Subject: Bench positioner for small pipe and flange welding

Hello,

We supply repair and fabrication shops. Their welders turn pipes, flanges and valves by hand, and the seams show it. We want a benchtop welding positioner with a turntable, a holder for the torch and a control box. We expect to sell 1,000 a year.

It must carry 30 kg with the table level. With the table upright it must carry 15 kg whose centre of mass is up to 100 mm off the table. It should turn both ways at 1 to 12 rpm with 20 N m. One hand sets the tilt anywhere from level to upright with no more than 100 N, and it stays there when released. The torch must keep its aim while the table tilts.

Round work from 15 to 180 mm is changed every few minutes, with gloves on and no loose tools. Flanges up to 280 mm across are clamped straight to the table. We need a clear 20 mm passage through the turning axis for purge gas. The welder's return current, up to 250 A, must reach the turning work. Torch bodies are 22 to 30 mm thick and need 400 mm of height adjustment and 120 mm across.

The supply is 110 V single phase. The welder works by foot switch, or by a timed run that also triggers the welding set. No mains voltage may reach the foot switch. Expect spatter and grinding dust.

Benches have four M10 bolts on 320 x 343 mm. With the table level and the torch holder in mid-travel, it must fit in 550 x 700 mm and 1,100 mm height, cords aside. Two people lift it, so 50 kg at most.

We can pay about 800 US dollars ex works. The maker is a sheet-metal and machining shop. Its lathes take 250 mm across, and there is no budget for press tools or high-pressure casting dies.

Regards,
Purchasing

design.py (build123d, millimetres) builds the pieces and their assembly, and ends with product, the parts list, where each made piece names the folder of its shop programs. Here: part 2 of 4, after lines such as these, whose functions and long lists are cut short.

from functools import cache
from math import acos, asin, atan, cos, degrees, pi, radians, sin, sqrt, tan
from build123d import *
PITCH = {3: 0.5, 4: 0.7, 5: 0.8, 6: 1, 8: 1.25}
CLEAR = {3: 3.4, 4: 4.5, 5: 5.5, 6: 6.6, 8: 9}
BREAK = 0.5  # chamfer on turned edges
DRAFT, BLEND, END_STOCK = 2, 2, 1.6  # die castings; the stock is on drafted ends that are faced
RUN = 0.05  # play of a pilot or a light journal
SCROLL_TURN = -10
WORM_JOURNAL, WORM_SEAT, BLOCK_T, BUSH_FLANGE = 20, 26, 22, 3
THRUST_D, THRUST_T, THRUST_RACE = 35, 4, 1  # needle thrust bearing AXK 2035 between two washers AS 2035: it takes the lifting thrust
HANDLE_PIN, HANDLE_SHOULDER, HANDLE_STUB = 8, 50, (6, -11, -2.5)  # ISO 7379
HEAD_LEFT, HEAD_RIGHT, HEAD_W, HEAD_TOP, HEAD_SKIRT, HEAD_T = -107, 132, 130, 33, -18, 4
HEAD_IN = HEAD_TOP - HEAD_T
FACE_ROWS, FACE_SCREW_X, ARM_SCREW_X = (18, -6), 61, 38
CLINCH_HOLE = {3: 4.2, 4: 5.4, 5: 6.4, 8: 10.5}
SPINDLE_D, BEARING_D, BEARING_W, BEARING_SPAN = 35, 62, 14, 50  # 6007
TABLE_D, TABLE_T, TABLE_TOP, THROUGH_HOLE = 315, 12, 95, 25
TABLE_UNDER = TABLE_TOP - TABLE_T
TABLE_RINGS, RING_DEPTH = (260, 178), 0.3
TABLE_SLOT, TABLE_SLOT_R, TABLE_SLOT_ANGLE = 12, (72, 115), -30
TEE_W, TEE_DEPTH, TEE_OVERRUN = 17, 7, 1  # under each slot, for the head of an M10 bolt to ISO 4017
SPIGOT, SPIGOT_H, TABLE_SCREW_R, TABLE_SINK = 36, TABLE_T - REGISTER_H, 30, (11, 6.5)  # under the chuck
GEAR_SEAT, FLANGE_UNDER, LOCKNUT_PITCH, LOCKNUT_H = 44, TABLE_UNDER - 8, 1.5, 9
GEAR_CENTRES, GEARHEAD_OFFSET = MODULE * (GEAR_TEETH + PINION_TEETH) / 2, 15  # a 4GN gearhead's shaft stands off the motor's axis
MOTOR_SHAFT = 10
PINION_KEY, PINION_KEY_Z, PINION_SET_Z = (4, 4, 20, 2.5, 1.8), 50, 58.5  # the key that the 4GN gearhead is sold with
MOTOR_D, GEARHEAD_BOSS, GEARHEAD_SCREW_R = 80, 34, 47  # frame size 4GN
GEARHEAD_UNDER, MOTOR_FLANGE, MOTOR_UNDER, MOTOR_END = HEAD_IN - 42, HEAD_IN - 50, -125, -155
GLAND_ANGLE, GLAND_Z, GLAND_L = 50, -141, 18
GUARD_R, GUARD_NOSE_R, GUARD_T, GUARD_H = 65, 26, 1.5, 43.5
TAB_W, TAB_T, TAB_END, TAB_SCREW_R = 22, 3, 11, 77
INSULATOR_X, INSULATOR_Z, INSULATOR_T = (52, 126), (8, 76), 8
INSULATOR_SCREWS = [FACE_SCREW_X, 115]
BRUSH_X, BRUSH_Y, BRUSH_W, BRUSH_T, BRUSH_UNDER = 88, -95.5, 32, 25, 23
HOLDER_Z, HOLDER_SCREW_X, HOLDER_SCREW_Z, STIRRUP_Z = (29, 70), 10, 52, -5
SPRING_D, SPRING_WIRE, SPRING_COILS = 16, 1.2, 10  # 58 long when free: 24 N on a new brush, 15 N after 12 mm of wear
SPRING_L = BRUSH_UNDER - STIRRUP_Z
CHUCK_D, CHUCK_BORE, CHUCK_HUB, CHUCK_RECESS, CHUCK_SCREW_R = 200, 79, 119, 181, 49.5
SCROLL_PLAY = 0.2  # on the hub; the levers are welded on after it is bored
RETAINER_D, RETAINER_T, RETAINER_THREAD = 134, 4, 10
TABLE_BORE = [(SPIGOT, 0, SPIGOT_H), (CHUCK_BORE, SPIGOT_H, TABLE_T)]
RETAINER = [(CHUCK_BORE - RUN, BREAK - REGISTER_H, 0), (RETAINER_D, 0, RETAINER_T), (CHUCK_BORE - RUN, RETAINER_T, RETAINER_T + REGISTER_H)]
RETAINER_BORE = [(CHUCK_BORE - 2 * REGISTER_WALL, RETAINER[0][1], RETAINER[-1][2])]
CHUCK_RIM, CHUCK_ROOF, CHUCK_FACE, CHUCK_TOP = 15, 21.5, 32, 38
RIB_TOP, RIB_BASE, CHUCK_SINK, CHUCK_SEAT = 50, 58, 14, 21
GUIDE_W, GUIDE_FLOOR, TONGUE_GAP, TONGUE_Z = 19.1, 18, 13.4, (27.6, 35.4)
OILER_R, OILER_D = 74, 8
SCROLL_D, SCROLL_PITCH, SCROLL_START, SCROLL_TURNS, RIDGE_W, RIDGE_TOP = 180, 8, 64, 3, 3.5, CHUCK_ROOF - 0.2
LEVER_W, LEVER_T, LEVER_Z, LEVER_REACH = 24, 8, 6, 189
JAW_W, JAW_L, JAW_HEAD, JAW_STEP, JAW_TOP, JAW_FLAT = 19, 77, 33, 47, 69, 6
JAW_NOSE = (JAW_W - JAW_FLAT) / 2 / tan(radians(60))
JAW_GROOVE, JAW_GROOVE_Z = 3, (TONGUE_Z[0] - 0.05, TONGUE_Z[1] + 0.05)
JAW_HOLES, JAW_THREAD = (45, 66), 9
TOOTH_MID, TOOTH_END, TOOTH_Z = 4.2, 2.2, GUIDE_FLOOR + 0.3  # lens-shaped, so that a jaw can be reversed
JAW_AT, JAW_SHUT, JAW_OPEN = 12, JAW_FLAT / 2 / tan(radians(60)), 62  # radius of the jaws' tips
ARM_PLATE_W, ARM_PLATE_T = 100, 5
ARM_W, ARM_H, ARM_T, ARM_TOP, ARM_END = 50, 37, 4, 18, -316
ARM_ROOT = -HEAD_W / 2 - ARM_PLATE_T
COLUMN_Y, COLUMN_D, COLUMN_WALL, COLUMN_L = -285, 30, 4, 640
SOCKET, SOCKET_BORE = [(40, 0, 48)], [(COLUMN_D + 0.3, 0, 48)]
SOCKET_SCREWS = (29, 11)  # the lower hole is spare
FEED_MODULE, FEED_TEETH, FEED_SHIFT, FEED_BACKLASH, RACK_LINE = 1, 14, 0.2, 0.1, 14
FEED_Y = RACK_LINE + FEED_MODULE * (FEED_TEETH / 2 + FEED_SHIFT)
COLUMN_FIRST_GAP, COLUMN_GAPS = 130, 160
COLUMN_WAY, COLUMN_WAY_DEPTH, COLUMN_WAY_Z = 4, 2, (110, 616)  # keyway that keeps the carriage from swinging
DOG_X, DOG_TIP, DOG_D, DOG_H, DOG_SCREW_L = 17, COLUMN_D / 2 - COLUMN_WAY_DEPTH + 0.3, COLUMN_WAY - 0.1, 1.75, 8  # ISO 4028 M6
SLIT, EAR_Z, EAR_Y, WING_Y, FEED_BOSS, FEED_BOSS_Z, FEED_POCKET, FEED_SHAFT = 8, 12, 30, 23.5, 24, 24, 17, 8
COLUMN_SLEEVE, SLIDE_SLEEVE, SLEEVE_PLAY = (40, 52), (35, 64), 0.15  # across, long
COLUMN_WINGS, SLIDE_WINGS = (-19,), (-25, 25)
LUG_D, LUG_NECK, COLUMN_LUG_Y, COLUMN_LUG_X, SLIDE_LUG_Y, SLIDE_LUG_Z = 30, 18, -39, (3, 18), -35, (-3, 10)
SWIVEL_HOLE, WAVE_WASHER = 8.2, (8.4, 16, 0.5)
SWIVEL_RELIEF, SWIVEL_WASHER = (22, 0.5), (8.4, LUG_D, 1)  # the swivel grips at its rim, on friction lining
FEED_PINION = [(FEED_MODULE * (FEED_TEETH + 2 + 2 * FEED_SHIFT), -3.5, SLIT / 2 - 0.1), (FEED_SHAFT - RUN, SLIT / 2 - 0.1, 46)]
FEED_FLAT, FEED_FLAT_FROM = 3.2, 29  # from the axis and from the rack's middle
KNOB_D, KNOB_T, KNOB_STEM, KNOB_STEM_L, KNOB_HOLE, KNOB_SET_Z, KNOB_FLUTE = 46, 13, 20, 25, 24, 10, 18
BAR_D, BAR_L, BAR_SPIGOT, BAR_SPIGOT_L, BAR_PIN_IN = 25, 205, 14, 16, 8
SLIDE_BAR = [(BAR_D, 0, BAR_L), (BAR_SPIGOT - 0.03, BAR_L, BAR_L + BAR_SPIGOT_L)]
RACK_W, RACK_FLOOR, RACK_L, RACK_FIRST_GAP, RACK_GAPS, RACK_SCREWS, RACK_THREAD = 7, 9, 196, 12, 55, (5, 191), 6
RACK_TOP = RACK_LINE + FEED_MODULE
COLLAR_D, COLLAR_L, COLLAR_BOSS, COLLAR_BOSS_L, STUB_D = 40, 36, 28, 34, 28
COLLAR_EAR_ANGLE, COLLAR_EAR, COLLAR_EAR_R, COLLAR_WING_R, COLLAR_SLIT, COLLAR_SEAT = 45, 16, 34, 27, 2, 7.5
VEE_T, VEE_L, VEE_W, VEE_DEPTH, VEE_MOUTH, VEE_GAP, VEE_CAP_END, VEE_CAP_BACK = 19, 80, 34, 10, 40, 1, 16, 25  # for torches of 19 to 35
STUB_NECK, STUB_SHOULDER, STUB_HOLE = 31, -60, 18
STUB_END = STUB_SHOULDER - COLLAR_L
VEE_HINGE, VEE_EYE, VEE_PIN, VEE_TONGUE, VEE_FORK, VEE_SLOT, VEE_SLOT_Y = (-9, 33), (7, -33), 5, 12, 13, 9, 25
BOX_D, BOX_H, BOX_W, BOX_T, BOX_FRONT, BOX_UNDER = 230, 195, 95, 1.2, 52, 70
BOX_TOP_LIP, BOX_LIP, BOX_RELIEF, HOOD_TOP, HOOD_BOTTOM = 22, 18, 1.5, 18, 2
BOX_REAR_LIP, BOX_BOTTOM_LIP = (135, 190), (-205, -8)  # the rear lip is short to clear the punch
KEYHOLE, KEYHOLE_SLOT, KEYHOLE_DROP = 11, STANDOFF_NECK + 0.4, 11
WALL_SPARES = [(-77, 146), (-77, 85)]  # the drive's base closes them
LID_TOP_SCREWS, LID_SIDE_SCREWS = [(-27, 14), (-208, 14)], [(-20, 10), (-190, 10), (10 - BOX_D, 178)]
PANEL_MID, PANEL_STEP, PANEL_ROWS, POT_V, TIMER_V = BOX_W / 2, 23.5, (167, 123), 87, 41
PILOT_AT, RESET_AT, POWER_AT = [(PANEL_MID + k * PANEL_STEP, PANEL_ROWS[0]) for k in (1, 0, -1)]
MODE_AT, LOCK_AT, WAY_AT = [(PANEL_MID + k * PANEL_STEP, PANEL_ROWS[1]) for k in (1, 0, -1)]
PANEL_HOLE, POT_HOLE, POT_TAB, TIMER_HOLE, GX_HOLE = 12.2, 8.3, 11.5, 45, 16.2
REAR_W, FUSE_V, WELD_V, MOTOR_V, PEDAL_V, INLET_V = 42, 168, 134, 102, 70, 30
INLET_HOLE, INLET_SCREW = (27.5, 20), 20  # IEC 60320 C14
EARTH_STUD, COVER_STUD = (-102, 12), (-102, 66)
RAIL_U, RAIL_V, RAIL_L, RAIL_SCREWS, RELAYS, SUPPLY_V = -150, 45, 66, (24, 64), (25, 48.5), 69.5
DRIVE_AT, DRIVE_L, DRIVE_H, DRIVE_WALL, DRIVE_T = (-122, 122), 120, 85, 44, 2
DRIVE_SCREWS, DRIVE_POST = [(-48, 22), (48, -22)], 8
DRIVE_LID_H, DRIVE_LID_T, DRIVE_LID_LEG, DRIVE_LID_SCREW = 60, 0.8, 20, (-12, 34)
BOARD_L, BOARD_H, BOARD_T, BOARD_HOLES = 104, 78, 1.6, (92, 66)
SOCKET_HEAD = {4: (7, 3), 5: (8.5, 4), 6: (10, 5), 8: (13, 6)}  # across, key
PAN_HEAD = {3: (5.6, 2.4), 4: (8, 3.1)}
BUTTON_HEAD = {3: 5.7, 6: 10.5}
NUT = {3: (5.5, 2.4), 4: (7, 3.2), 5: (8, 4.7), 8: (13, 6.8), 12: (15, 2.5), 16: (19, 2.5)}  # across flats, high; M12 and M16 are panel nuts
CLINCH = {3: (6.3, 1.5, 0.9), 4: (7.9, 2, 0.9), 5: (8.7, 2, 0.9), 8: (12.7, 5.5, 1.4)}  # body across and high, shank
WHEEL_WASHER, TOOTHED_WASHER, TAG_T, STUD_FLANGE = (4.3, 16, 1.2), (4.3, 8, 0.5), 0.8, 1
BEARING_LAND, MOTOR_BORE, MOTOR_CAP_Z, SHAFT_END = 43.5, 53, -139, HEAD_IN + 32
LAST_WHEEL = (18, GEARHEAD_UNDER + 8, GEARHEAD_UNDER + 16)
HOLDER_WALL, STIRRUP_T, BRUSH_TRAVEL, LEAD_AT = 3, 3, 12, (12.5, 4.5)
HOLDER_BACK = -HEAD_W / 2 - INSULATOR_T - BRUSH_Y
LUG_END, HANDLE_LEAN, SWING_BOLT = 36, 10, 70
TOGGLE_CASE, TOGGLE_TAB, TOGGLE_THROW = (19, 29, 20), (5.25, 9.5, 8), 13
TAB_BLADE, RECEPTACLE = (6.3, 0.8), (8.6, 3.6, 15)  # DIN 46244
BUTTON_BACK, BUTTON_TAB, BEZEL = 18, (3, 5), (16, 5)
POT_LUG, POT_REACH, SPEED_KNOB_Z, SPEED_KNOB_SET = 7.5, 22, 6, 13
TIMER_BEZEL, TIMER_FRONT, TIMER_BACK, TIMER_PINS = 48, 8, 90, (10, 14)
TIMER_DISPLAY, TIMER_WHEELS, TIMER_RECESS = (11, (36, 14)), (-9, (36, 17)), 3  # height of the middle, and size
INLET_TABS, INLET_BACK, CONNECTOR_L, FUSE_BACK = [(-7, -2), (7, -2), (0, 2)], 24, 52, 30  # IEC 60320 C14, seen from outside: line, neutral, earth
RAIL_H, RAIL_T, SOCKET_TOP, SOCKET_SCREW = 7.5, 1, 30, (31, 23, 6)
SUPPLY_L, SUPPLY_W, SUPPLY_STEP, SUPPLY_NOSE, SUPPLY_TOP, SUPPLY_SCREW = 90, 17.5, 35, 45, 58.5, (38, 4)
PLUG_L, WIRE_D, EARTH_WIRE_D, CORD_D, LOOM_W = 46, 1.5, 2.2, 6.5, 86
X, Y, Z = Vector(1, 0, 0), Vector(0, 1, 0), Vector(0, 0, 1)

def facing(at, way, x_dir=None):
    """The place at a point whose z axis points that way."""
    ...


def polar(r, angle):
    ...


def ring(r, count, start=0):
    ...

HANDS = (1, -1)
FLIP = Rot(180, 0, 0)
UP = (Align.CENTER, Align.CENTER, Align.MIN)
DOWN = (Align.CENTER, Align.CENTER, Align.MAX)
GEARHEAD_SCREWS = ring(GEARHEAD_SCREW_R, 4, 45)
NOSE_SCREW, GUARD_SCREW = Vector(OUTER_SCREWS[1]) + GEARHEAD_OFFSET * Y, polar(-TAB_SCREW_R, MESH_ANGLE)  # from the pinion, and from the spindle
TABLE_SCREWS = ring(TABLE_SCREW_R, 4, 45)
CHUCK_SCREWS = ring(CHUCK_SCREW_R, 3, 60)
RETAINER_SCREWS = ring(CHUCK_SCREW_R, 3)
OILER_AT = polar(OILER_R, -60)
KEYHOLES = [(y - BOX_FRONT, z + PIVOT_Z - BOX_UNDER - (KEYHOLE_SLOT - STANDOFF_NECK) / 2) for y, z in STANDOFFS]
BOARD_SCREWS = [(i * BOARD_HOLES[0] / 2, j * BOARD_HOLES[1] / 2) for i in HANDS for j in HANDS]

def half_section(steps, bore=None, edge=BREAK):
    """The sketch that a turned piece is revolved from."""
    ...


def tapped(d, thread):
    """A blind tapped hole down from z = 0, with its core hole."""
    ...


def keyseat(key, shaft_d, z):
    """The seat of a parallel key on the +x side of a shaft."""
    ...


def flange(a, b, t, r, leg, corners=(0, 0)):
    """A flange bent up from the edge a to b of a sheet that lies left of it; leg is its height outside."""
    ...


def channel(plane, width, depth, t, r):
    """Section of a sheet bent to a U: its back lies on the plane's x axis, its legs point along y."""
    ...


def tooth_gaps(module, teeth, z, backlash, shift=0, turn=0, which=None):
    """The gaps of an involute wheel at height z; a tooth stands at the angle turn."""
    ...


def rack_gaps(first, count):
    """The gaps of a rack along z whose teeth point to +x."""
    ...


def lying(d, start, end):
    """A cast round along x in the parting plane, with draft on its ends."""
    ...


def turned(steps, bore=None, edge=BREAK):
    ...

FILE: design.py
def guard_tab(guard_r, screw_r):
    with BuildPart() as tab:
        with BuildSketch() as outline:
            Rectangle(screw_r + TAB_END, TAB_W, align=(Align.MIN, Align.CENTER))
            fillet(outline.vertices().group_by(Axis.X)[-1], 2)
            Circle(guard_r, mode=Mode.SUBTRACT)
            with Locations((screw_r, 0)):
                Circle(CLEAR[5] / 2, mode=Mode.SUBTRACT)
        extrude(amount=TAB_T)
    return tab.part


def make_guard_tab():
    return guard_tab(GUARD_R, TAB_SCREW_R)


def make_guard_nose_tab():
    return guard_tab(GUARD_NOSE_R, NOSE_SCREW.length)


def table_slots(wide=TABLE_SLOT, overrun=0):
    with BuildSketch() as slots:
        with PolarLocations(sum(TABLE_SLOT_R) / 2, 4, TABLE_SLOT_ANGLE):
            SlotCenterToCenter(TABLE_SLOT_R[1] - TABLE_SLOT_R[0] + 2 * overrun, wide)
    return slots.sketch


def make_table():
    with BuildPart() as table:
        revolve(half_section([(TABLE_D, 0, TABLE_T)], TABLE_BORE), Axis.Z)
        with BuildSketch(Plane.XZ):
            with Locations(*[(d / 2, TABLE_T) for d in TABLE_RINGS]):
                RegularPolygon(RING_DEPTH, 4)  # scribed rings to centre the work by
        revolve(axis=Axis.Z, mode=Mode.SUBTRACT)
        extrude(table_slots(), TABLE_T, mode=Mode.SUBTRACT)
        extrude(table_slots(TEE_W, TEE_OVERRUN), TEE_DEPTH, mode=Mode.SUBTRACT)
        chamfer([edge for wire in table.faces().sort_by(Axis.Z)[0].inner_wires() if len(wire.edges()) > 1 for edge in wire.edges()], BREAK)  # the brush rides over their ends
        with Locations(*[(x, y, TABLE_T) for x, y in TABLE_SCREWS]):
            CounterBoreHole(CLEAR[6] / 2, TABLE_SINK[0] / 2, TABLE_SINK[1])
        with Locations(*CHUCK_SCREWS):
            Hole(8 / 2)
    return table.part


def insulator_holes():
    return [*[(CLEAR[8], (x, FACE_ROWS[0])) for x in INSULATOR_SCREWS], *[(CLEAR[5], (BRUSH_X + k * HOLDER_SCREW_X, HOLDER_SCREW_Z)) for k in HANDS]]


def make_insulator():
    with BuildPart() as plate:
        with BuildSketch():
            with Locations((sum(INSULATOR_X) / 2, sum(INSULATOR_Z) / 2)):
                RectangleRounded(INSULATOR_X[1] - INSULATOR_X[0], INSULATOR_Z[1] - INSULATOR_Z[0], 2)
            for d, at in insulator_holes():
                with Locations(at):
                    Circle(d / 2, mode=Mode.SUBTRACT)
        extrude(amount=INSULATOR_T)
    return plate.part


# ---------------------------------------------------------------- chuck
def chuck_ribs(top, reach):
    """The three raised ways of the jaws, with sloping flanks."""
    lean = (RIB_BASE - RIB_TOP) / 2 / (CHUCK_TOP - CHUCK_FACE)
    half = RIB_BASE / 2 - lean * (top - CHUCK_FACE)
    with BuildPart() as rib:
        with BuildSketch(Plane.YZ):
            Polygon((-RIB_BASE / 2, CHUCK_FACE), (RIB_BASE / 2, CHUCK_FACE), (half, top), (-half, top), align=None)
        extrude(amount=reach)
    return [Rot(0, 0, a) * rib.part for a in (0, 120, 240)]


def make_chuck_body():
    with BuildPart() as guide:
        with BuildSketch(Plane.YZ):
            with Locations((0, GUIDE_FLOOR)):
                Rectangle(GUIDE_W, CHUCK_TOP, align=(Align.CENTER, Align.MIN))
            with Locations(*[(k * GUIDE_W / 2, sum(TONGUE_Z) / 2) for k in HANDS]):
                Rectangle(GUIDE_W - TONGUE_GAP, TONGUE_Z[1] - TONGUE_Z[0], mode=Mode.SUBTRACT)
        extrude(amount=CHUCK_D)
    with BuildPart() as body:
        revolve(half_section([(CHUCK_HUB - SCROLL_PLAY, RETAINER_T, CHUCK_RIM), (CHUCK_D, CHUCK_RIM, CHUCK_FACE)], edge=0), Axis.Z)
        add(chuck_ribs(CHUCK_TOP, CHUCK_D))
        Cylinder(CHUCK_D / 2, CHUCK_TOP, align=UP, mode=Mode.INTERSECT)
        revolve(half_section([(CHUCK_RECESS, CHUCK_RIM, CHUCK_ROOF)], [(CHUCK_HUB - SCROLL_PLAY, CHUCK_RIM, CHUCK_ROOF)], 0), Axis.Z, mode=Mode.SUBTRACT)  # room for the scroll
        Hole(CHUCK_BORE / 2)
        with PolarLocations(0, 3):
            add(guide.part, mode=Mode.SUBTRACT)
        with Locations(*[(x, y, CHUCK_FACE) for x, y in CHUCK_SCREWS]):
            CounterBoreHole(CLEAR[8] / 2, CHUCK_SINK / 2, CHUCK_FACE - CHUCK_SEAT)
        with Locations(*[Pos(x, y, RETAINER_T) * FLIP for x, y in RETAINER_SCREWS]):
            add(tapped(4, RETAINER_THREAD), mode=Mode.SUBTRACT)
        with Locations(OILER_AT):
            Hole(OILER_D / 2)
    return body.part


def spiral(quarter, offset=0):
    """Start, middle and end of one quarter turn of the scroll's ridge: the involute of a square."""
    centre = Vector(*polar(SCROLL_PITCH / 8 * sqrt(2), 135 + 90 * quarter))
    return [centre + polar(SCROLL_START + quarter * SCROLL_PITCH / 4 + offset, 90 * quarter + a) for a in (0, 45, 90)]


def scroll_ridge():
    last = 4 * SCROLL_TURNS - 1
    with BuildSketch() as ridge:
        with BuildLine():
            for quarter in range(last + 1):
                for k in HANDS:
                    ThreePointArc(*spiral(quarter, k * RIDGE_W / 2))
            for quarter, end, way in ((0, 0, -1), (last, 2, 1)):
                ThreePointArc(spiral(quarter, RIDGE_W / 2)[end], spiral(quarter)[end] + way * RIDGE_W / 2 * Y, spiral(quarter, -RIDGE_W / 2)[end])
        make_face()
    return ridge.sketch


def make_scroll():
    with BuildPart() as scroll:
        revolve(half_section([(SCROLL_D, RETAINER_T, GUIDE_FLOOR)], [(CHUCK_HUB, RETAINER_T, GUIDE_FLOOR)], 0), Axis.Z)
        extrude(Pos(0, 0, GUIDE_FLOOR) * scroll_ridge(), RIDGE_TOP - GUIDE_FLOOR, dir=Z)
    return scroll.part


def make_chuck_lever():
    with BuildPart() as lever:
        with BuildSketch() as outline:
            Rectangle(LEVER_REACH, LEVER_W, align=(Align.MIN, Align.CENTER))
            fillet(outline.vertices().group_by(Axis.X)[-1], LEVER_W / 2 - 2)
            Circle(SCROLL_D / 2, mode=Mode.SUBTRACT)
        extrude(amount=LEVER_T)
    return lever.part


def make_scroll_retainer():
    with BuildPart() as plate:
        revolve(half_section(RETAINER, RETAINER_BORE), Axis.Z)
        with Locations(*CHUCK_SCREWS):
            Hole(CLEAR[8] / 2)
        with Locations(*[Pos(x, y) * FLIP for x, y in RETAINER_SCREWS]):
            CounterSinkHole(CLEAR[4] / 2, 2.24 * 4 / 2, counter_sink_angle=90)
    return plate.part


def jaw_outline():
    half = [(0, JAW_FLAT / 2), (JAW_NOSE, JAW_W / 2), (JAW_L, JAW_W / 2)]
    with BuildSketch() as outline:
        Polygon(*[(x, -y) for x, y in half], *half[::-1], align=None)
    return outline.sketch


def jaw_teeth(number):
    """Places of the teeth along jaw 1, 2 or 3: each jaw lies a third of a turn further along the spiral."""
    groove = SCROLL_START + SCROLL_PITCH * (0.5 - 1 / 8 + (120 * (number - 1) - SCROLL_TURN) / 360)
    places = [(groove - JAW_AT) % SCROLL_PITCH + k * SCROLL_PITCH for k in range(11)]
    return [x for x in places if JAW_NOSE + TOOTH_MID / 2 < x < JAW_L - TOOTH_MID / 2]


def jaw_tooth():
    with BuildSketch() as lens:
        with BuildLine():
            for k in HANDS:
                ThreePointArc((k * TOOTH_END / 2, -JAW_W / 2), (k * TOOTH_MID / 2, 0), (k * TOOTH_END / 2, JAW_W / 2))
                Line((-TOOTH_END / 2, k * JAW_W / 2), (TOOTH_END / 2, k * JAW_W / 2))
        make_face()
    return lens.sketch


def jaw(number):
    with BuildPart() as piece:
        extrude(Pos(0, 0, CHUCK_ROOF) * jaw_outline(), JAW_TOP - CHUCK_ROOF, dir=Z)
        with Locations((JAW_HEAD, 0, JAW_STEP)):
            Box(JAW_L, JAW_W, JAW_TOP, align=(Align.MIN, Align.CENTER, Align.MIN), mode=Mode.SUBTRACT)
        with Locations(*[(JAW_L / 2, k * JAW_W / 2, JAW_GROOVE_Z[0]) for k in HANDS]):
            Box(JAW_L, 2 * JAW_GROOVE, JAW_GROOVE_Z[1] - JAW_GROOVE_Z[0], align=UP, mode=Mode.SUBTRACT)
        extrude([Pos(x, 0, TOOTH_Z) * jaw_tooth().face() for x in jaw_teeth(number)], CHUCK_ROOF - TOOTH_Z, dir=Z)
        with Locations(*[(x, 0, JAW_STEP) for x in JAW_HOLES]):
            add(tapped(6, JAW_THREAD), mode=Mode.SUBTRACT)
    return piece.part


def make_first_jaw():
    return jaw(1)


def make_second_jaw():
    return jaw(2)


def make_third_jaw():
    return jaw(3)


# ---------------------------------------------------------------- torch arm and stand
def make_arm_plate():
    with BuildPart() as plate:
        with BuildSketch():
            with Locations((0, sum(FACE_ROWS) / 2)):
                RectangleRounded(ARM_PLATE_W, 2 * (HEAD_TOP - sum(FACE_ROWS) / 2), 2)
                with GridLocations(2 * ARM_SCREW_X, FACE_ROWS[0] - FACE_ROWS[1], 2, 2):
                    Circle(CLEAR[8] / 2, mode=Mode.SUBTRACT)
        extrude(amount=ARM_PLATE_T)
    return plate.part


def make_torch_arm():
    with BuildPart() as arm:
        extrude(channel(Plane((0, ARM_END, ARM_TOP), X, Y), ARM_W, ARM_H, ARM_T, ARM_T), ARM_ROOT - ARM_END, dir=Y)
    return arm.part


def make_column_socket():
    with BuildPart() as socket:
        revolve(half_section(SOCKET, SOCKET_BORE), Axis.Z)
        with Locations(*[facing((0, 0, z), -Y) for z in SOCKET_SCREWS]):
            Cylinder(6 / 2, SOCKET[0][0], align=UP, mode=Mode.SUBTRACT)
    return socket.part


def column_way():
    start, end = COLUMN_WAY_Z
    with BuildSketch(Plane.XZ.offset(COLUMN_D / 2 - COLUMN_WAY_DEPTH)) as way:
        with Locations((0, (start + end) / 2)):
            SlotOverall(end - start, COLUMN_WAY, rotation=90)
    return way.sketch


def make_column():
    with BuildPart() as column:
        revolve(half_section([(COLUMN_D, 0, COLUMN_L)], [(COLUMN_D - 2 * COLUMN_WALL, 0, COLUMN_L)], 0), Axis.Z)
        extrude(rack_gaps(COLUMN_FIRST_GAP, COLUMN_GAPS), COLUMN_D, both=True, mode=Mode.SUBTRACT)
        extrude(column_way(), COLUMN_WAY_DEPTH, mode=Mode.SUBTRACT)
    return column.part


def carriage_casting(sleeve, stock):
    """A sleeve along x with its clamping ears and pinion boss on the +y side."""
    d, long = sleeve
    with BuildPart() as casting:
        add(lying(d, -long / 2, long / 2))
        with BuildSketch():
            Rectangle(long, EAR_Y, align=(Align.CENTER, Align.MIN))
        extrude(amount=EAR_Z, both=True, taper=DRAFT)
        for amount in (-EAR_Z, FEED_BOSS_Z + stock):
            with BuildSketch():
                with Locations((0, FEED_Y)):
                    Circle(FEED_BOSS / 2)
            extrude(amount=amount, taper=DRAFT)
        fillet(casting.edges(Select.NEW).filter_by(lambda edge: (edge @ 0.5).Z > EAR_Z - 1 and (edge @ 0.5).Y < EAR_Y), BLEND)
    return casting.part


def carriage_cuts(bore, wings):
    with BuildPart() as cuts:
        Cylinder((bore + SLEEVE_PLAY) / 2, 100, rotation=(0, 90, 0))
        Box(100, 50, SLIT, align=(Align.CENTER, Align.MIN, Align.CENTER))
        with Locations((0, FEED_Y)):
            Cylinder(FEED_POCKET / 2, 30, align=DOWN)
            Cylinder(FEED_SHAFT / 2, 30, align=UP)
        with Locations(*[(x, WING_Y) for x in wings]):
            Cylinder(CLEAR[5] / 2, 30, align=DOWN)
            Cylinder(5 / 2, 30, align=UP)
    return cuts.part


def column_carriage_casting(stock=0):
    start, end = COLUMN_LUG_X
    with BuildPart() as casting:
        add(carriage_casting(COLUMN_SLEEVE, stock))
        with BuildSketch():
            with Locations(((start + end) / 2, 0)):
                Rectangle(end - start - 2, -COLUMN_LUG_Y, align=(Align.CENTER, Align.MAX))
        extrude(amount=LUG_NECK / 2, both=True, taper=DRAFT)
        fillet(casting.edges(Select.NEW), BLEND)
        with Locations((0, COLUMN_LUG_Y)):
            add(lying(LUG_D, start - END_STOCK, end + END_STOCK))
    return casting.part


def make_column_carriage():
    with BuildPart() as carriage:
        add(column_carriage_casting())
        add(carriage_cuts(COLUMN_D, COLUMN_WINGS), mode=Mode.SUBTRACT)
        for x, way in zip(COLUMN_LUG_X, (-X, X)):
            with Locations(facing((x, COLUMN_LUG_Y, 0), way)):
                Cylinder(LUG_D / 2 + 1, 5, align=UP, mode=Mode.SUBTRACT)  # the swivel's two faces
        with Locations(facing((0, COLUMN_LUG_Y, 0), X)):
            Hole(SWIVEL_HOLE / 2)
        with Locations(facing((COLUMN_LUG_X[0], COLUMN_LUG_Y, 0), X)):
            Cylinder(SWIVEL_RELIEF[0] / 2, SWIVEL_RELIEF[1], align=UP, mode=Mode.SUBTRACT)
        with Locations((DOG_X, 0)):
            Cylinder(6 / 2, COLUMN_SLEEVE[0], align=UP, mode=Mode.SUBTRACT)
    return carriage.part


def slide_carriage_casting(stock=0):
    with BuildPart() as casting:
        add(carriage_casting(SLIDE_SLEEVE, stock))
        for lug, neck in ((SLIDE_LUG_Z[1], SLIDE_LUG_Z[1] - 2), (SLIDE_LUG_Z[0] - stock, SLIDE_LUG_Z[0] + 0.5)):
            with BuildSketch():
                with Locations((0, SLIDE_LUG_Y)):
                    Circle(LUG_D / 2)
            extrude(amount=lug, taper=DRAFT)
            with BuildSketch():
                Rectangle(LUG_NECK, -SLIDE_LUG_Y, align=(Align.CENTER, Align.MAX))
            extrude(amount=neck, taper=DRAFT)
    return casting.part


def make_slide_carriage():
    with BuildPart() as carriage:
        add(slide_carriage_casting())
        add(carriage_cuts(BAR_D, SLIDE_WINGS), mode=Mode.SUBTRACT)
        with Locations((0, SLIDE_LUG_Y)):
            Hole(8 / 2)
    return carriage.part


def make_feed_pinion():
    _, start, end = FEED_PINION[0]
    with BuildPart() as pinion:
        revolve(half_section(FEED_PINION, edge=0.3), Axis.Z)
        extrude(tooth_gaps(FEED_MODULE, FEED_TEETH, start, FEED_BACKLASH, FEED_SHIFT), end - start, dir=Z, mode=Mode.SUBTRACT)
        with Locations((FEED_FLAT, 0, FEED_FLAT_FROM)):
            Box(5, 10, 30, align=(Align.MIN, Align.CENTER, Align.MIN), mode=Mode.SUBTRACT)
    return pinion.part


def knob_casting():
    with BuildPart() as knob:
        with BuildSketch(Plane.XY.offset(KNOB_STEM_L)) as lobes:
            Circle(KNOB_D / 2)
            with PolarLocations(KNOB_D / 2 + KNOB_FLUTE / 2 - 3, 6):
                Circle(KNOB_FLUTE / 2, mode=Mode.SUBTRACT)
            fillet(lobes.vertices(), 3)
        extrude(amount=KNOB_T, taper=DRAFT)
        fillet(knob.faces().sort_by(Axis.Z)[-1].edges(), 1.5)
        with BuildSketch(Plane.XY.offset(KNOB_STEM_L)):
            Circle(KNOB_STEM / 2)
        extrude(amount=-KNOB_STEM_L, taper=DRAFT)
        fillet(knob.edges().filter_by(lambda edge: edge.is_closed).sort_by(Axis.Z)[1], BLEND)
    return knob.part


def make_feed_knob():
    with BuildPart() as knob:
        add(knob_casting())
        Cylinder(FEED_SHAFT / 2, KNOB_HOLE, align=UP, mode=Mode.SUBTRACT)
        with Locations(facing((0, 0, KNOB_SET_Z), X)):
            Cylinder(5 / 2, KNOB_STEM, align=UP, mode=Mode.SUBTRACT)
    return knob.part


def rack_groove():
    with BuildSketch() as groove:
        SlotCenterToCenter(2 * RACK_L, RACK_W + 0.05)
    return groove.sketch


def make_slide_bar():
    with BuildPart() as bar:
        revolve(half_section(SLIDE_BAR), Axis.Z)
        extrude(facing((RACK_FLOOR, 0, 0), X, Z) * rack_groove(), BAR_D, dir=X, mode=Mode.SUBTRACT)
        with Locations(*[facing((RACK_FLOOR, 0, z), X) for z in RACK_SCREWS]):
            add(tapped(3, RACK_THREAD), mode=Mode.SUBTRACT)
        with Locations(facing((0, 0, BAR_L + BAR_PIN_IN), X)):
            Hole(4 / 2)
    return bar.part


def make_slide_rack():
    with BuildPart() as rack:
        with Locations((RACK_FLOOR, 0, 0)):
            Box(RACK_TOP - RACK_FLOOR, RACK_W, RACK_L, align=(Align.MIN, Align.CENTER, Align.MIN))
        extrude(rack_gaps(RACK_FIRST_GAP, RACK_GAPS), RACK_W, both=True, mode=Mode.SUBTRACT)
        with Locations(*[facing((0, 0, z), X) for z in RACK_SCREWS]):
            Hole(CLEAR[3] / 2)
    return rack.part


COLLAR_WING = Rot(0, 0, COLLAR_EAR_ANGLE) * facing((COLLAR_WING_R, COLLAR_SEAT, 0), Y, Z)


def collar_casting():
    with BuildPart() as casting:
        with BuildSketch():
            Circle(COLLAR_D / 2)
        extrude(amount=COLLAR_L / 2, both=True, taper=DRAFT)
        add(lying(COLLAR_BOSS, -COLLAR_BOSS_L - END_STOCK, 0))
        fillet(casting.edges(Select.NEW), BLEND)
        with BuildSketch():
            Rectangle(COLLAR_EAR_R, COLLAR_EAR, rotation=COLLAR_EAR_ANGLE, align=(Align.MIN, Align.CENTER))
        extrude(amount=COLLAR_EAR / 2, both=True, taper=DRAFT)
        fillet(casting.edges(Select.NEW), BLEND)
    return casting.part


def make_torch_collar():
    with BuildPart() as collar:
        add(collar_casting())
        Hole(STUB_D / 2)
        with Locations(facing((-COLLAR_BOSS_L, 0, 0), -X)):
            Cylinder(COLLAR_BOSS, 2, align=UP, mode=Mode.SUBTRACT)
            Hole(BAR_SPIGOT / 2, COLLAR_BOSS_L)
        with Locations((BAR_PIN_IN - COLLAR_BOSS_L, 0)):
            Hole(4 / 2)
        with Locations(Rot(0, 0, COLLAR_EAR_ANGLE)):
            Box(50, COLLAR_SLIT, 50, align=(Align.MIN, Align.CENTER, Align.CENTER), mode=Mode.SUBTRACT)
        with Locations(COLLAR_WING):
            Cylinder(12 / 2, 5, align=UP, mode=Mode.SUBTRACT)
            Hole(CLEAR[5] / 2, COLLAR_SEAT)
            Hole(5 / 2, COLLAR_EAR + 1)
    return collar.part


def vee_body_casting():
    half = VEE_L / 2
    with BuildPart() as casting:
        with BuildSketch() as outline:
            Polygon((-VEE_T, -half), (0, -half), (0, -VEE_MOUTH / 2), (-VEE_DEPTH, 0), (0, VEE_MOUTH / 2), (0, half), (-VEE_T, half), align=None)
            fillet(outline.vertices().group_by(Axis.Y)[-1].sort_by(Axis.X)[-1], 7)  # lets the cap swing open
        extrude(amount=VEE_W / 2, both=True, taper=DRAFT)
        add(lying(STUB_NECK, STUB_END - END_STOCK, 2 - VEE_T))
    return casting.part

def make_vee_body():
    with BuildPart() as body:
        add(vee_body_casting())
        with Locations(facing((STUB_SHOULDER, 0, 0), -X)):
            add(turned([(STUB_NECK + 2, 0, COLLAR_L)], [(STUB_D - RUN, 0, COLLAR_L)], 0), mode=Mode.SUBTRACT)
        with Locations(facing((STUB_END, 0, 0), -X)):
            Cylinder(STUB_NECK, 5, align=UP, mode=Mode.SUBTRACT)
            Hole(STUB_HOLE / 2, -STUB_END - VEE_T - 6)
        for way, wide in ((1, VEE_FORK), (-1, VEE_SLOT)):
            with Locations((0, way * (VEE_SLOT_Y + 10))):
                Box(2 * VEE_T + 2, 20, wide, mode=Mode.SUBTRACT)
        with Locations(VEE_HINGE):
            Hole(VEE_PIN / 2)
    return body.part


def vee_cap_casting():
    half, mouth, back = VEE_L / 2, VEE_MOUTH / 2, VEE_CAP_BACK
    lower = [(VEE_GAP, -mouth), (VEE_GAP, -half), (VEE_CAP_END, -half), (VEE_CAP_END, -mouth), (back, -mouth / 2)]
    with BuildPart() as casting:
        with BuildSketch():
            Polygon((VEE_GAP + VEE_DEPTH, 0), *lower, *[(x, -y) for x, y in lower[::-1]], align=None)
        extrude(amount=VEE_W / 2, both=True, taper=DRAFT)
        with BuildSketch():
            SlotCenterPoint((VEE_HINGE[0] / 2 + 2, VEE_HINGE[1]), VEE_HINGE, 13)
        extrude(amount=VEE_TONGUE / 2, both=True, taper=DRAFT)
    return casting.part


def make_vee_cap():
    with BuildPart() as cap:
        add(vee_cap_casting())
        with Locations((0, -VEE_SLOT_Y - 10)):
            Box(2 * VEE_T + 2, 20, VEE_SLOT, mode=Mode.SUBTRACT)
        with Locations(VEE_HINGE):
            Hole(VEE_PIN / 2 + 0.05)
        with Locations(VEE_EYE):
            Hole(VEE_PIN / 2)
    return cap.part


# ---------------------------------------------------------------- control box
BOX_BEND = 2 * BOX_T  # inner radius and thickness
BOX_U, BOX_V = (BOX_BEND - BOX_D, -BOX_BEND), (BOX_BEND, BOX_H - BOX_BEND)
BOX_CORNERS = [(BOX_U[0], BOX_V[0]), (BOX_U[1], BOX_V[0]), (BOX_U[1], BOX_V[1]), (BOX_U[0], BOX_V[1])]
BOX_LEGS = [BOX_W - BOX_BEND, BOX_W - BOX_T, BOX_TOP_LIP, BOX_W - BOX_BEND]  # bottom, panel, top, rear
PANEL_WING = (BOX_BEND + 2, BOX_LEGS[1])  # where the panel is as high as the box
LID_SCREWS = [*[facing((u, BOX_H, w), Y) for u, w in LID_TOP_SCREWS], *[Pos(u, v, BOX_W) for u, v in LID_SIDE_SCREWS]]
WALL_SCREWS = [*[(DRIVE_AT[0] + u, DRIVE_AT[1] + v) for u, v in DRIVE_SCREWS], *[(RAIL_U, v) for v in RAIL_SCREWS], EARTH_STUD]


def box_edges():
    """The four bends round the keyhole wall, each ending at a corner relief."""
    ends = [(Vector(*a), Vector(*b)) for a, b in zip(BOX_CORNERS, BOX_CORNERS[1:] + BOX_CORNERS[:1])]
    return [(a + (b - a).normalized() * BOX_RELIEF, b - (b - a).normalized() * BOX_RELIEF) for a, b in ends]


def box_wall():
    with BuildSketch() as wall:
        Polygon(*BOX_CORNERS, align=None)
        with Locations(*BOX_CORNERS):
            Circle(BOX_RELIEF, mode=Mode.SUBTRACT)
        with Locations(*[(u, v - KEYHOLE_DROP / 2) for u, v in KEYHOLES]):
            SlotCenterToCenter(KEYHOLE_DROP, KEYHOLE_SLOT, rotation=90, mode=Mode.SUBTRACT)
        with Locations(*[(u, v - KEYHOLE_DROP) for u, v in KEYHOLES]):
            Circle(KEYHOLE / 2, mode=Mode.SUBTRACT)
        with Locations(*WALL_SCREWS, *WALL_SPARES):
            Circle(CLEAR[4] / 2, mode=Mode.SUBTRACT)
    return wall.sketch


def panel_holes():
    """Cut-outs of the front panel, in (w, v)."""
    with BuildSketch() as holes:
        with Locations(PILOT_AT, RESET_AT, POWER_AT, MODE_AT, LOCK_AT, WAY_AT):
            Circle(PANEL_HOLE / 2)
        with Locations((PANEL_MID, POT_V)):
            Circle(POT_HOLE / 2)
        with Locations((PANEL_MID, POT_V - POT_TAB)):
            Circle(3 / 2)
        with Locations((PANEL_MID, TIMER_V)):
            Rectangle(TIMER_HOLE, TIMER_HOLE)  # DIN 48 x 48 instrument
    return holes.sketch


def rear_holes():
    """Cut-outs of the rear wall, in (w, v)."""
    with BuildSketch() as holes:
        with Locations((REAR_W, FUSE_V)):
            Circle(PANEL_HOLE / 2)
        with Locations(*[(REAR_W, v) for v in (WELD_V, MOTOR_V, PEDAL_V)]):
            Circle(GX_HOLE / 2)
        with Locations((REAR_W, INLET_V)):
            RectangleRounded(*INLET_HOLE, 2)
            with GridLocations(2 * INLET_SCREW, 0, 2, 1):
                Circle(CLEAR[3] / 2)
    return holes.sketch


def make_box_chassis():
    top = BOX_W - BOX_BEND
    with BuildPart() as chassis:
        extrude(box_wall(), BOX_T, dir=Z)
        for (a, b), leg in zip(box_edges(), BOX_LEGS):
            add(flange(a, b, BOX_T, BOX_T, leg))
        with Locations((0, 0, PANEL_WING[0])):
            Box(BOX_T, BOX_H, PANEL_WING[1] - PANEL_WING[0], align=(Align.MAX, Align.MIN, Align.MIN))
        add(facing((0, 0, top), Y, -X) * flange((-BOX_BOTTOM_LIP[0], 0), (-BOX_BOTTOM_LIP[1], 0), BOX_T, BOX_T, BOX_LIP, (2, 2)))
        add(facing((-BOX_D, 0, top), X, Y) * flange((BOX_REAR_LIP[1], 0), (BOX_REAR_LIP[0], 0), BOX_T, BOX_T, BOX_LIP, (2, 2)))
        extrude(facing((0, 0, 0), -X, Z) * panel_holes(), BOX_T, dir=-X, mode=Mode.SUBTRACT)
        extrude(facing((-BOX_D, 0, 0), -X, Z) * rear_holes(), BOX_T, dir=X, mode=Mode.SUBTRACT)
        with Locations(*LID_SCREWS):
            Hole(CLINCH_HOLE[4] / 2, BOX_T + 1)
    return chassis.part


def cover_side():
    with BuildSketch() as outline:
        Polygon((-BOX_D, 0), (HOOD_BOTTOM, 0), (HOOD_TOP, BOX_H - BOX_T), (-BOX_D, BOX_H - BOX_T), align=None)
        with Locations(*LID_SIDE_SCREWS):
            Circle(CLEAR[4] / 2, mode=Mode.SUBTRACT)
    return outline.sketch


def make_box_cover():
    with BuildPart() as cover:
        extrude(Pos(0, 0, BOX_W) * cover_side(), BOX_T, dir=Z)
        add(facing((0, 0, BOX_W + BOX_T), -Z, X) * flange((-BOX_D, BOX_T - BOX_H), (HOOD_TOP, BOX_T - BOX_H), BOX_T, BOX_T, BOX_W + BOX_T))
        with Locations(*LID_SCREWS[:2]):
            Hole(CLEAR[4] / 2, 2 * BOX_T)
    return cover.part


def make_drive_base():
    with BuildPart() as base:
        extrude(channel(Plane.XZ, DRIVE_L, DRIVE_WALL, DRIVE_T, DRIVE_T), DRIVE_H / 2, both=True)
        with Locations(*DRIVE_SCREWS):
            Hole(CLINCH_HOLE[4] / 2)
        with Locations(*BOARD_SCREWS, facing((0, *DRIVE_LID_SCREW), X)):
            Hole(CLINCH_HOLE[3] / 2)
    return base.part


DRIVE_LID_TOP = DRIVE_WALL + 2 * DRIVE_LID_T


def make_drive_lid():
    with BuildPart() as lid:
        extrude(channel(Plane((0, -DRIVE_H / 2, DRIVE_LID_TOP), X, Y), DRIVE_L + 2 * DRIVE_LID_T, DRIVE_LID_LEG, DRIVE_LID_T, DRIVE_LID_T), DRIVE_LID_H, dir=Y)
        with Locations(facing((0, *DRIVE_LID_SCREW), X)):
            Hole(CLEAR[3] / 2)
    return lid.part


def make_drive_board():
    with BuildPart() as board:
        with BuildSketch():
            Rectangle(BOARD_L, BOARD_H)
            with Locations(*BOARD_SCREWS):
                Circle(3.2 / 2, mode=Mode.SUBTRACT)
        extrude(amount=BOARD_T)
    return board.part


# ---------------------------------------------------------------- standard parts
def shank(d, length):
    tip = 0.6 * PITCH[d]
    return [(d / 2, tip - length), (d / 2 - tip, -length), (0, -length)]


def screw(head, d, length, key=0, cross=0):
    """A screw from the outline of its head, with a hexagon socket or a cross recess."""
    top = head[0][1]
    with BuildPart() as piece:
        with BuildSketch(Plane.XZ):
            Polygon(*head, *shank(d, length), align=None)
        revolve(axis=Axis.Z)
        with BuildSketch(Plane.XY.offset(top)):
            if key:
                RegularPolygon(key / 2, 6, major_radius=False)
            for turn in (0, 90) if cross else ():
                Rectangle(cross, cross / 4, rotation=turn)
        extrude(amount=-0.5 * d, mode=Mode.SUBTRACT)
    return piece.part


@cache
def socket_screw(d, length):
    across, key = SOCKET_HEAD[d]
    return screw([(0, d), (across / 2 - d / 12, d), (across / 2, d - d / 10), (across / 2, 0), (d / 2, 0)], d, length, key)


@cache
def pan_screw(d, length):
    across, high = PAN_HEAD[d]
    return screw([(0, high), (0.3 * across, high), (across / 2, 0.45 * high), (across / 2, 0), (d / 2, 0)], d, length, cross=d)


@cache
def button_screw(d, length):
    r = BUTTON_HEAD[d] / 2
    return screw([(0, 0.55 * d), (0.42 * r, 0.55 * d), (0.9 * r, 0.22 * d), (r, 0.08 * d), (r, 0), (d / 2, 0)], d, length, 2 * d / 3)


@cache
def sunk_screw(d, length):
    return screw([(0, 0), (1.12 * d, 0), (d / 2, -0.62 * d)], d, length, 0.63 * d)


@cache
def set_screw(d, length):
    return screw([(0, 0), (d / 2, 0)], d, length, d / 2)


@cache
def washer(bore, across, thick):
    return turned([(across, 0, thick)], [(bore, 0, thick)], 0)


@cache
def nut(d, across=0, high=0):
    across, high = (across, high) if across else NUT[d]
    with BuildPart() as piece:
        with BuildSketch():
            RegularPolygon(across / 2, 6, major_radius=False)
        extrude(amount=high)
        revolve(half_section([(1.16 * across, 0, high)], [(d, 0, high)], 0), Axis.Z, mode=Mode.INTERSECT)
    return piece.part


@cache
def clinch_nut(d):
    across, high, deep = CLINCH[d]
    return turned([(CLINCH_HOLE[d] + 0.09 * (d > 6), -deep, 0), (across, 0, high)], [(d, -deep, high)], 0)


@cache
def dowel(d, length):
    return turned([(d, 0, length)], edge=d / 10)


def parallel_key(key):
    wide, high, long, *_ = key
    with BuildPart() as piece:
        with BuildSketch():
            SlotOverall(long, wide)
        extrude(amount=high)
    return piece.part


def on_key(key, shaft_d, z):
    return facing((shaft_d / 2 - key[3], 0, z), X, Z)


@cache
def wing_screw(length):
    with BuildPart() as piece:
        with BuildSketch(Plane.XZ):
            Polygon((0, 6.5), (4.5, 6.5), (5.5, 0), (2.5, 0), *shank(5, length), align=None)
        revolve(axis=Axis.Z)
        for k in HANDS:
            with BuildSketch(Plane.XZ):
                with Locations((k * 8.7, 8.7)):
                    Circle(4.3)
                Polygon(*[(k * x, z) for x, z in ((2, 1), (4.5, 1), (11.5, 5.5), (5.2, 11), (2, 5))][::k], align=None)
            extrude(amount=1.2, both=True)
    return piece.part


def make_shoulder_screw():
    top = HANDLE_SHOULDER + 5.5
    with BuildPart() as piece:
        revolve(half_section([HANDLE_STUB, (4.7, HANDLE_STUB[2], 0), (HANDLE_PIN, 0, HANDLE_SHOULDER), (13, HANDLE_SHOULDER, top)], edge=0.2), Axis.Z)
        with BuildSketch(Plane.XY.offset(top)):
            RegularPolygon(2, 6, major_radius=False)
        extrude(amount=-3.3, mode=Mode.SUBTRACT)
    return piece.part


def make_dog_screw():
    with BuildPart() as piece:
        revolve(half_section([(DOG_D, 0, DOG_H), (6, DOG_H, DOG_SCREW_L)], edge=0.2), Axis.Z)
        with BuildSketch(Plane.XY.offset(DOG_SCREW_L)):
            RegularPolygon(3 / 2, 6, major_radius=False)
        extrude(amount=-3, mode=Mode.SUBTRACT)
    return piece.part


def make_weld_stud():
    return turned([(5.5, 0, STUD_FLANGE), (4, STUD_FLANGE, 8)], edge=0)


@cache
def spring_pin(d, length):
    with BuildPart() as pin:
        revolve(half_section([(d, -length, 0)], [(0.6 * d, -length, 0)], 0.3), Axis.Z)
        Box(0.12 * d, d, length, align=(Align.CENTER, Align.MAX, Align.MAX), mode=Mode.SUBTRACT)
    return pin.part


@cache
def make_inner_ring():
    return turned([(BEARING_LAND, 0, BEARING_W)], [(SPINDLE_D, 0, BEARING_W)])


@cache
def make_outer_ring():
    return turned([(BEARING_D, 0, BEARING_W)], [(55, 0, 0.5), (BEARING_LAND + 0.2, 0.5, BEARING_W - 0.5), (55, BEARING_W - 0.5, BEARING_W)], 0)


def make_thrust_cage():
    """With the washer that turns with the worm."""
    return turned([(THRUST_D, 0, THRUST_RACE), (THRUST_D - 0.4, THRUST_RACE, THRUST_T - THRUST_RACE)], [(WORM_JOURNAL, 0, THRUST_T - THRUST_RACE)], 0)


def make_locknut():
    with BuildPart() as piece:
        with BuildSketch(Plane.XZ):
            Polygon((SPINDLE_D / 2, 0), (26, 0), (26, LOCKNUT_H - 2), (BEARING_LAND / 2, LOCKNUT_H), (SPINDLE_D / 2, LOCKNUT_H), align=None)
        revolve(axis=Axis.Z)
        with PolarLocations(26, 4):
            Box(4, 5, 2 * LOCKNUT_H, mode=Mode.SUBTRACT)
    return piece.part


def make_oiler():
    with BuildPart() as oiler:
        revolve(half_section([(OILER_D, -8, 0), (11, 0, 2)], edge=0.4), Axis.Z)
        with Locations((0, 0, 2)):
            Hole(1.5, 0.8)
    return oiler.part


def make_column_plug():
    return turned([(COLUMN_D - 2 * COLUMN_WALL + 0.09, -12, 0), (COLUMN_D, 0, 3)], edge=1)


def make_clamp_handle():
    with BuildPart() as handle:
        with BuildSketch(Plane.XZ):
            Polygon((0, 20), (5, 20), (6, 4), (10, 3), (10, 0), (4, 0), *shank(8, 29), align=None)
        revolve(axis=Axis.Z)
        with Locations(Pos(0, 0, 17) * Rot(0, HANDLE_LEAN, 0)):
            Cone(4.5, 5.5, 48, align=UP)
            with Locations((0, 0, 50)):
                Sphere(8)
    return handle.part


def make_swing_bolt():
    with BuildPart() as bolt:
        with Locations(facing((0, 0, 0), X)):
            add(turned([(8, -SWING_BOLT, -4)]))
        Cylinder(7, VEE_SLOT - 0.4)
        Hole(VEE_PIN / 2 + 0.05)
    return bolt.part


def make_hex_key():
    with BuildPart() as key:
        with BuildLine(Plane.XY.offset(3)) as path:
            FilletPolyline((0, 0), (90, 0), (90, -33), radius=8)
        with BuildSketch(Plane.YZ):
            with Locations((0, 3)):
                RegularPolygon(3, 6, major_radius=False)
        sweep(path=path.line)
    return key.part


# ---------------------------------------------------------------- gear motor
def motor_square(start, end):
    with BuildPart() as block:
        with BuildSketch(Plane.XY.offset(start)):
            RectangleRounded(MOTOR_D, MOTOR_D, 6)
        extrude(amount=end - start)
    return block.part


def make_gearhead():
    with BuildPart() as case:
        add(motor_square(GEARHEAD_UNDER, HEAD_IN))
        with Locations((0, -GEARHEAD_OFFSET, HEAD_IN)):
            Cylinder(GEARHEAD_BOSS / 2, HEAD_T - 1, align=UP)
        with Locations((0, -GEARHEAD_OFFSET, LAST_WHEEL[1] - 0.1)):
            Cylinder(MOTOR_SHAFT / 2 + 0.05, HEAD_TOP - GEARHEAD_UNDER, align=UP, mode=Mode.SUBTRACT)
            Cylinder(LAST_WHEEL[0] / 2 + 1.5, LAST_WHEEL[2] - LAST_WHEEL[1] + 0.2, align=UP, mode=Mode.SUBTRACT)
        with Locations((0, 0, LAST_WHEEL[2])):
            Cylinder(MOTOR_SHAFT / 2 + 0.05, LAST_WHEEL[2] - GEARHEAD_UNDER, align=DOWN, mode=Mode.SUBTRACT)
        with Locations(*GEARHEAD_SCREWS):
            Hole(CLEAR[5] / 2)
    return case.part


def make_output_shaft():
    with BuildPart() as shaft:
        revolve(half_section([LAST_WHEEL, (MOTOR_SHAFT - 0.02, LAST_WHEEL[2], SHAFT_END)]), Axis.Z)
        add(keyseat(PINION_KEY, MOTOR_SHAFT, PINION_KEY_Z), mode=Mode.SUBTRACT)
    return shaft.part


def make_motor_stator():
    with BuildPart() as stator:
        add(motor_square(MOTOR_FLANGE, GEARHEAD_UNDER))
        revolve(half_section([(MOTOR_D - 1, MOTOR_UNDER, MOTOR_FLANGE)], [(MOTOR_BORE, MOTOR_UNDER, MOTOR_FLANGE)], 0), Axis.Z)
        Hole(MOTOR_SHAFT / 2 + 0.05)
        with Locations(*GEARHEAD_SCREWS):
            Hole(CLEAR[5] / 2)
    return stator.part


def make_motor_armature():
    return turned([(MOTOR_SHAFT, MOTOR_END + 4, -147), (24, -147, -131), (40, -131, -110), (MOTOR_BORE - 1, -110, -45), (40, -45, -28), (MOTOR_SHAFT, -28, LAST_WHEEL[2] - 1)])


MOTOR_CAPS = [facing((k * (MOTOR_D / 2 - 5), 0, MOTOR_CAP_Z), k * X) for k in HANDS]
GLAND = facing((*polar(MOTOR_D / 2, GLAND_ANGLE), GLAND_Z), polar(1, GLAND_ANGLE))


def make_motor_end_cover():
    with BuildPart() as cover:
        revolve(half_section([(MOTOR_D - 1, MOTOR_END, MOTOR_UNDER)], edge=0), Axis.Z)
        fillet(cover.edges().sort_by(Axis.Z)[0], 4)
        revolve(half_section([(MOTOR_SHAFT + 0.1, MOTOR_END + 3.5, -148), (MOTOR_BORE, -148, MOTOR_UNDER)], edge=0), Axis.Z, mode=Mode.SUBTRACT)
        with Locations(*MOTOR_CAPS):
            Cylinder(8, 10, align=UP, mode=Mode.SUBTRACT)
        with Locations(GLAND):
            Cylinder(6, 14, mode=Mode.SUBTRACT)
            Cylinder(4, 30, mode=Mode.SUBTRACT)
        with Locations(*[(x, y, MOTOR_END) for x, y in ring(MOTOR_D / 2 - 5, 2, 90)]):
            Cylinder(5, 6, align=UP, mode=Mode.SUBTRACT)  # pockets of its tie screws
    return cover.part


@cache
def make_brush_cap():
    with BuildPart() as cap:
        Cylinder(8, 5.5, align=UP)
        with Locations((0, 0, 5.5)):
            Box(12, 1.6, 3, mode=Mode.SUBTRACT)
    return cap.part


def make_motor_gland():
    with BuildPart() as gland:
        revolve(half_section([(12, -7, 6), (13, 6, GLAND_L)], edge=0.4), Axis.Z)
        for z, high in ((0, 3), (7, 7)):
            with BuildSketch(Plane.XY.offset(z)):
                RegularPolygon(7, 6, major_radius=False)
            extrude(amount=high)
        Hole(CORD_D / 2)
    return gland.part


# ---------------------------------------------------------------- earth contact
def make_brush_holder():
    front = -BRUSH_T / 2 - HOLDER_WALL
    with BuildPart() as holder:
        with BuildSketch(Plane.XY.offset(HOLDER_Z[0])):
            with Locations((0, (front + HOLDER_BACK) / 2)):
                RectangleRounded(BRUSH_W + 2 * HOLDER_WALL, HOLDER_BACK - front, 1.5)
            Rectangle(BRUSH_W + 0.2, BRUSH_T + 0.2, mode=Mode.SUBTRACT)
        extrude(amount=HOLDER_Z[1] - HOLDER_Z[0])
        with Locations((0, front, HOLDER_SCREW_Z)):
            Box(28, 1.2, 20)  # name plate
        with BuildSketch(Plane.YZ):
            back, under = BRUSH_T / 2 + 1, STIRRUP_Z - STIRRUP_T
            Polygon((-11, under), (back + STIRRUP_T, under), (back + STIRRUP_T, HOLDER_Z[0]), (back, HOLDER_Z[0]), (back, STIRRUP_Z), (-11, STIRRUP_Z), align=None)
        extrude(amount=SPRING_D / 2, both=True)
        revolve(half_section([(SPRING_D - 2 * SPRING_WIRE - 0.6, STIRRUP_Z, BRUSH_UNDER - BRUSH_TRAVEL)], edge=0), Axis.Z)
        with Locations(*[facing((k * HOLDER_SCREW_X, HOLDER_BACK, HOLDER_SCREW_Z), Y) for k in HANDS]):
            Hole(5 / 2, HOLDER_BACK - BRUSH_T / 2 - 0.5)
    return holder.part


def make_brush_spring():
    with BuildPart() as spring:
        with BuildLine() as coil:
            Helix(SPRING_L / SPRING_COILS, SPRING_L, (SPRING_D - SPRING_WIRE) / 2)
        with BuildSketch(Plane(coil.line @ 0, z_dir=coil.line % 0)):
            Circle(SPRING_WIRE / 2)
        sweep(path=coil.line, is_frenet=True)
        Box(2 * SPRING_D, 2 * SPRING_D, SPRING_L, align=UP, mode=Mode.INTERSECT)  # ground ends
    return spring.part


def make_earth_brush():
    with BuildPart() as brush:
        with Locations((0, 0, BRUSH_UNDER)):
            Box(BRUSH_W, BRUSH_T, TABLE_UNDER - BRUSH_UNDER, align=UP)
        chamfer(brush.edges().group_by(Axis.Z)[-1], 1)
    return brush.part


def make_earth_lug():
    with BuildPart() as lug:
        with BuildSketch():
            SlotCenterPoint((2, 0), (4, 0), 19)
            Circle(10.5 / 2, mode=Mode.SUBTRACT)
        extrude(amount=1, both=True)
        with BuildSketch(Plane.YZ.offset(8)):
            SlotOverall(16, 2)
        with BuildSketch(Plane.YZ.offset(22)):
            SlotOverall(16, 9)
        loft()
        with BuildSketch(Plane.YZ.offset(22)):
            SlotOverall(16, 9)
        extrude(amount=LUG_END - 22)
    return lug.part


# ---------------------------------------------------------------- controls; z = 0 is the panel's outer face
TOGGLE_TABS = [(i * TOGGLE_TAB[0], j * TOGGLE_TAB[1]) for i in HANDS for j in (1, 0, -1)]
TIMER_SCREWS = [((k - 1.5) * TIMER_PINS[0], j * TIMER_PINS[1]) for j in HANDS for k in range(4)]
SUPPLY_SCREWS = [(i * SUPPLY_SCREW[0], j * SUPPLY_SCREW[1]) for i in HANDS for j in HANDS]  # + and - toward the panel, L and N toward the rear
RELAY_SCREWS = [(i * x, j * SOCKET_SCREW[2]) for x in SOCKET_SCREW[:2] for i in HANDS for j in HANDS]


@cache
def make_toggle_case():
    with BuildPart() as case:
        with Locations((0, 0, -BOX_T)):
            Box(*TOGGLE_CASE, align=DOWN)
        with Locations(*[(x, y, -BOX_T - TOGGLE_CASE[2]) for x, y in TOGGLE_TABS]):
            Box(*TAB_BLADE, TOGGLE_TAB[2], align=DOWN)
    return case.part


@cache
def make_receptacle():
    wide, thick, long = RECEPTACLE
    with BuildPart() as sleeve:
        Box(wide, thick, TOGGLE_TAB[2] + 1, align=UP)
        Cylinder(thick / 2 + 0.5, long, align=UP)
        Box(TAB_BLADE[0], TAB_BLADE[1] - 0.04, TOGGLE_TAB[2], align=UP, mode=Mode.SUBTRACT)  # it grips the tab
    return sleeve.part


@cache
def make_toggle_lever():
    with BuildPart() as lever:
        revolve(half_section([(12, -BOX_T, 10)], edge=0), Axis.Z)
        with Locations((0, 0, 10)):
            Hole(4.4, 3)
        with Locations(Pos(0, 0, 6) * Rot(TOGGLE_THROW, 0, 0)):
            Sphere(3.9)
            Cone(2, 2.9, 19, align=UP)
            with Locations((0, 0, 19)):
                Sphere(3)
    return lever.part


@cache
def make_button_housing():
    with BuildPart() as housing:
        revolve(half_section([(12, -BUTTON_BACK, 0), (BEZEL[0], 0, BEZEL[1])]), Axis.Z)
        with Locations((0, 0, BEZEL[1])):
            Hole(12 / 2, 2)
        with Locations(*[(0, k * BUTTON_TAB[0], -BUTTON_BACK) for k in HANDS]):
            Box(2.8, 0.6, BUTTON_TAB[1], align=DOWN)
    return housing.part


@cache
def make_button_cap():
    with BuildPart() as cap:
        with Locations((0, 0, BEZEL[1] - 2)):
            Cylinder(12 / 2, 6, align=UP)
        fillet(cap.edges().sort_by(Axis.Z)[-1], 2)
    return cap.part


def make_potentiometer():
    with BuildPart() as pot:
        revolve(half_section([(24, -BOX_T - 10, -BOX_T), (8, -BOX_T, SPEED_KNOB_Z), (6, SPEED_KNOB_Z, 20)], edge=0.3), Axis.Z)
        with Locations((0, -POT_TAB, -BOX_T)):
            Box(2.4, 0.9, 2)
        with Locations((0, 0, -4)):
            Box(POT_REACH - 5, 3 * POT_LUG - 1, 1.4, align=(Align.MAX, Align.CENTER, Align.CENTER))
        with Locations(*[(0, k * POT_LUG, -4) for k in (1, 0, -1)]):
            Box(POT_REACH, 2.2, 0.5, align=(Align.MAX, Align.CENTER, Align.CENTER))
    return pot.part


def make_speed_knob():
    with BuildPart() as knob:
        revolve(half_section([(30, 3, 8)]), Axis.Z)
        with BuildSketch(Plane.XY.offset(8)):
            Circle(13.5)
            with PolarLocations(17, 7):
                Circle(5, mode=Mode.SUBTRACT)
        extrude(amount=14)
        revolve(half_section([(9, 3, SPEED_KNOB_Z + 0.5), (6.05, SPEED_KNOB_Z + 0.5, 20)], edge=0), Axis.Z, mode=Mode.SUBTRACT)
        with Locations(facing((0, 0, SPEED_KNOB_SET), -Y)):
            Cylinder(4 / 2, 15, align=UP, mode=Mode.SUBTRACT)
        with Locations((0, 10, 22), (0, 13.5, 8)):
            Box(0.8, 5, 1, align=(Align.CENTER, Align.MIN, Align.CENTER), mode=Mode.SUBTRACT)  # index line
    return knob.part


def make_knob_cap():
    return turned([(18, 22, 22.8)], edge=0.3)


def make_timer():
    with BuildPart() as timer:
        Box(TIMER_BEZEL, TIMER_BEZEL, TIMER_FRONT, align=UP)
        Box(TIMER_HOLE - 0.4, TIMER_HOLE - 0.4, TIMER_BACK - 2, align=DOWN)
        with Locations(*[(x, y, 2 - TIMER_BACK) for x, y in TIMER_SCREWS]):
            Cylinder(3, 2, align=DOWN)
        for y, size in (TIMER_DISPLAY, TIMER_WHEELS):
            with Locations((0, y, TIMER_FRONT)):
                Box(size[0] - 0.04, size[1] - 0.04, 2 * TIMER_RECESS, mode=Mode.SUBTRACT)
    return timer.part


def make_timer_display():
    with BuildPart() as display:
        with Locations((0, TIMER_DISPLAY[0], TIMER_FRONT - TIMER_RECESS)):
            Box(*TIMER_DISPLAY[1], TIMER_RECESS + 0.6, align=UP)
    return display.part


def make_timer_thumbwheels():
    with BuildPart() as wheels:
        with Locations((0, TIMER_WHEELS[0], TIMER_FRONT - TIMER_RECESS)):
            Box(*TIMER_WHEELS[1], TIMER_RECESS + 1, align=UP)
        with Locations((0, TIMER_WHEELS[0], TIMER_FRONT)):
            with GridLocations(6.5, 11, 5, 2):
                Box(4, 3, 3.5, align=UP)
            with GridLocations(6.5, 0, 5, 1):
                Box(3, 4, 1.5, align=UP)
    return wheels.part


def make_timer_cover():
    with BuildPart() as cover:
        with Locations((0, 0, 1)):
            Box(TIMER_BEZEL + 3, TIMER_BEZEL + 3, TIMER_FRONT + 6, align=UP)
            fillet(cover.edges().group_by(Axis.Z)[-1], 1)
            Box(TIMER_BEZEL - 0.08, TIMER_BEZEL - 0.08, TIMER_FRONT + 4.5, align=UP, mode=Mode.SUBTRACT)
    return cover.part


def make_timer_clip():
    with BuildPart() as clip:
        with BuildSketch(Plane.XY.offset(-BOX_T)):
            RectangleRounded(TIMER_HOLE + 5, TIMER_HOLE + 5, 2)
            Rectangle(TIMER_HOLE - 0.4, TIMER_HOLE - 0.4, mode=Mode.SUBTRACT)
        extrude(amount=-12)
    return clip.part


def make_fuse_holder():
    with BuildPart() as holder:
        revolve(half_section([(10, 4 - FUSE_BACK, -14), (12, -14, 0), (16, 0, 3), (13, 3, 12)]), Axis.Z)
        with Locations(*[(0, k * BUTTON_TAB[0], 4 - FUSE_BACK) for k in HANDS]):
            Box(2.8, 0.6, 4, align=DOWN)
    return holder.part
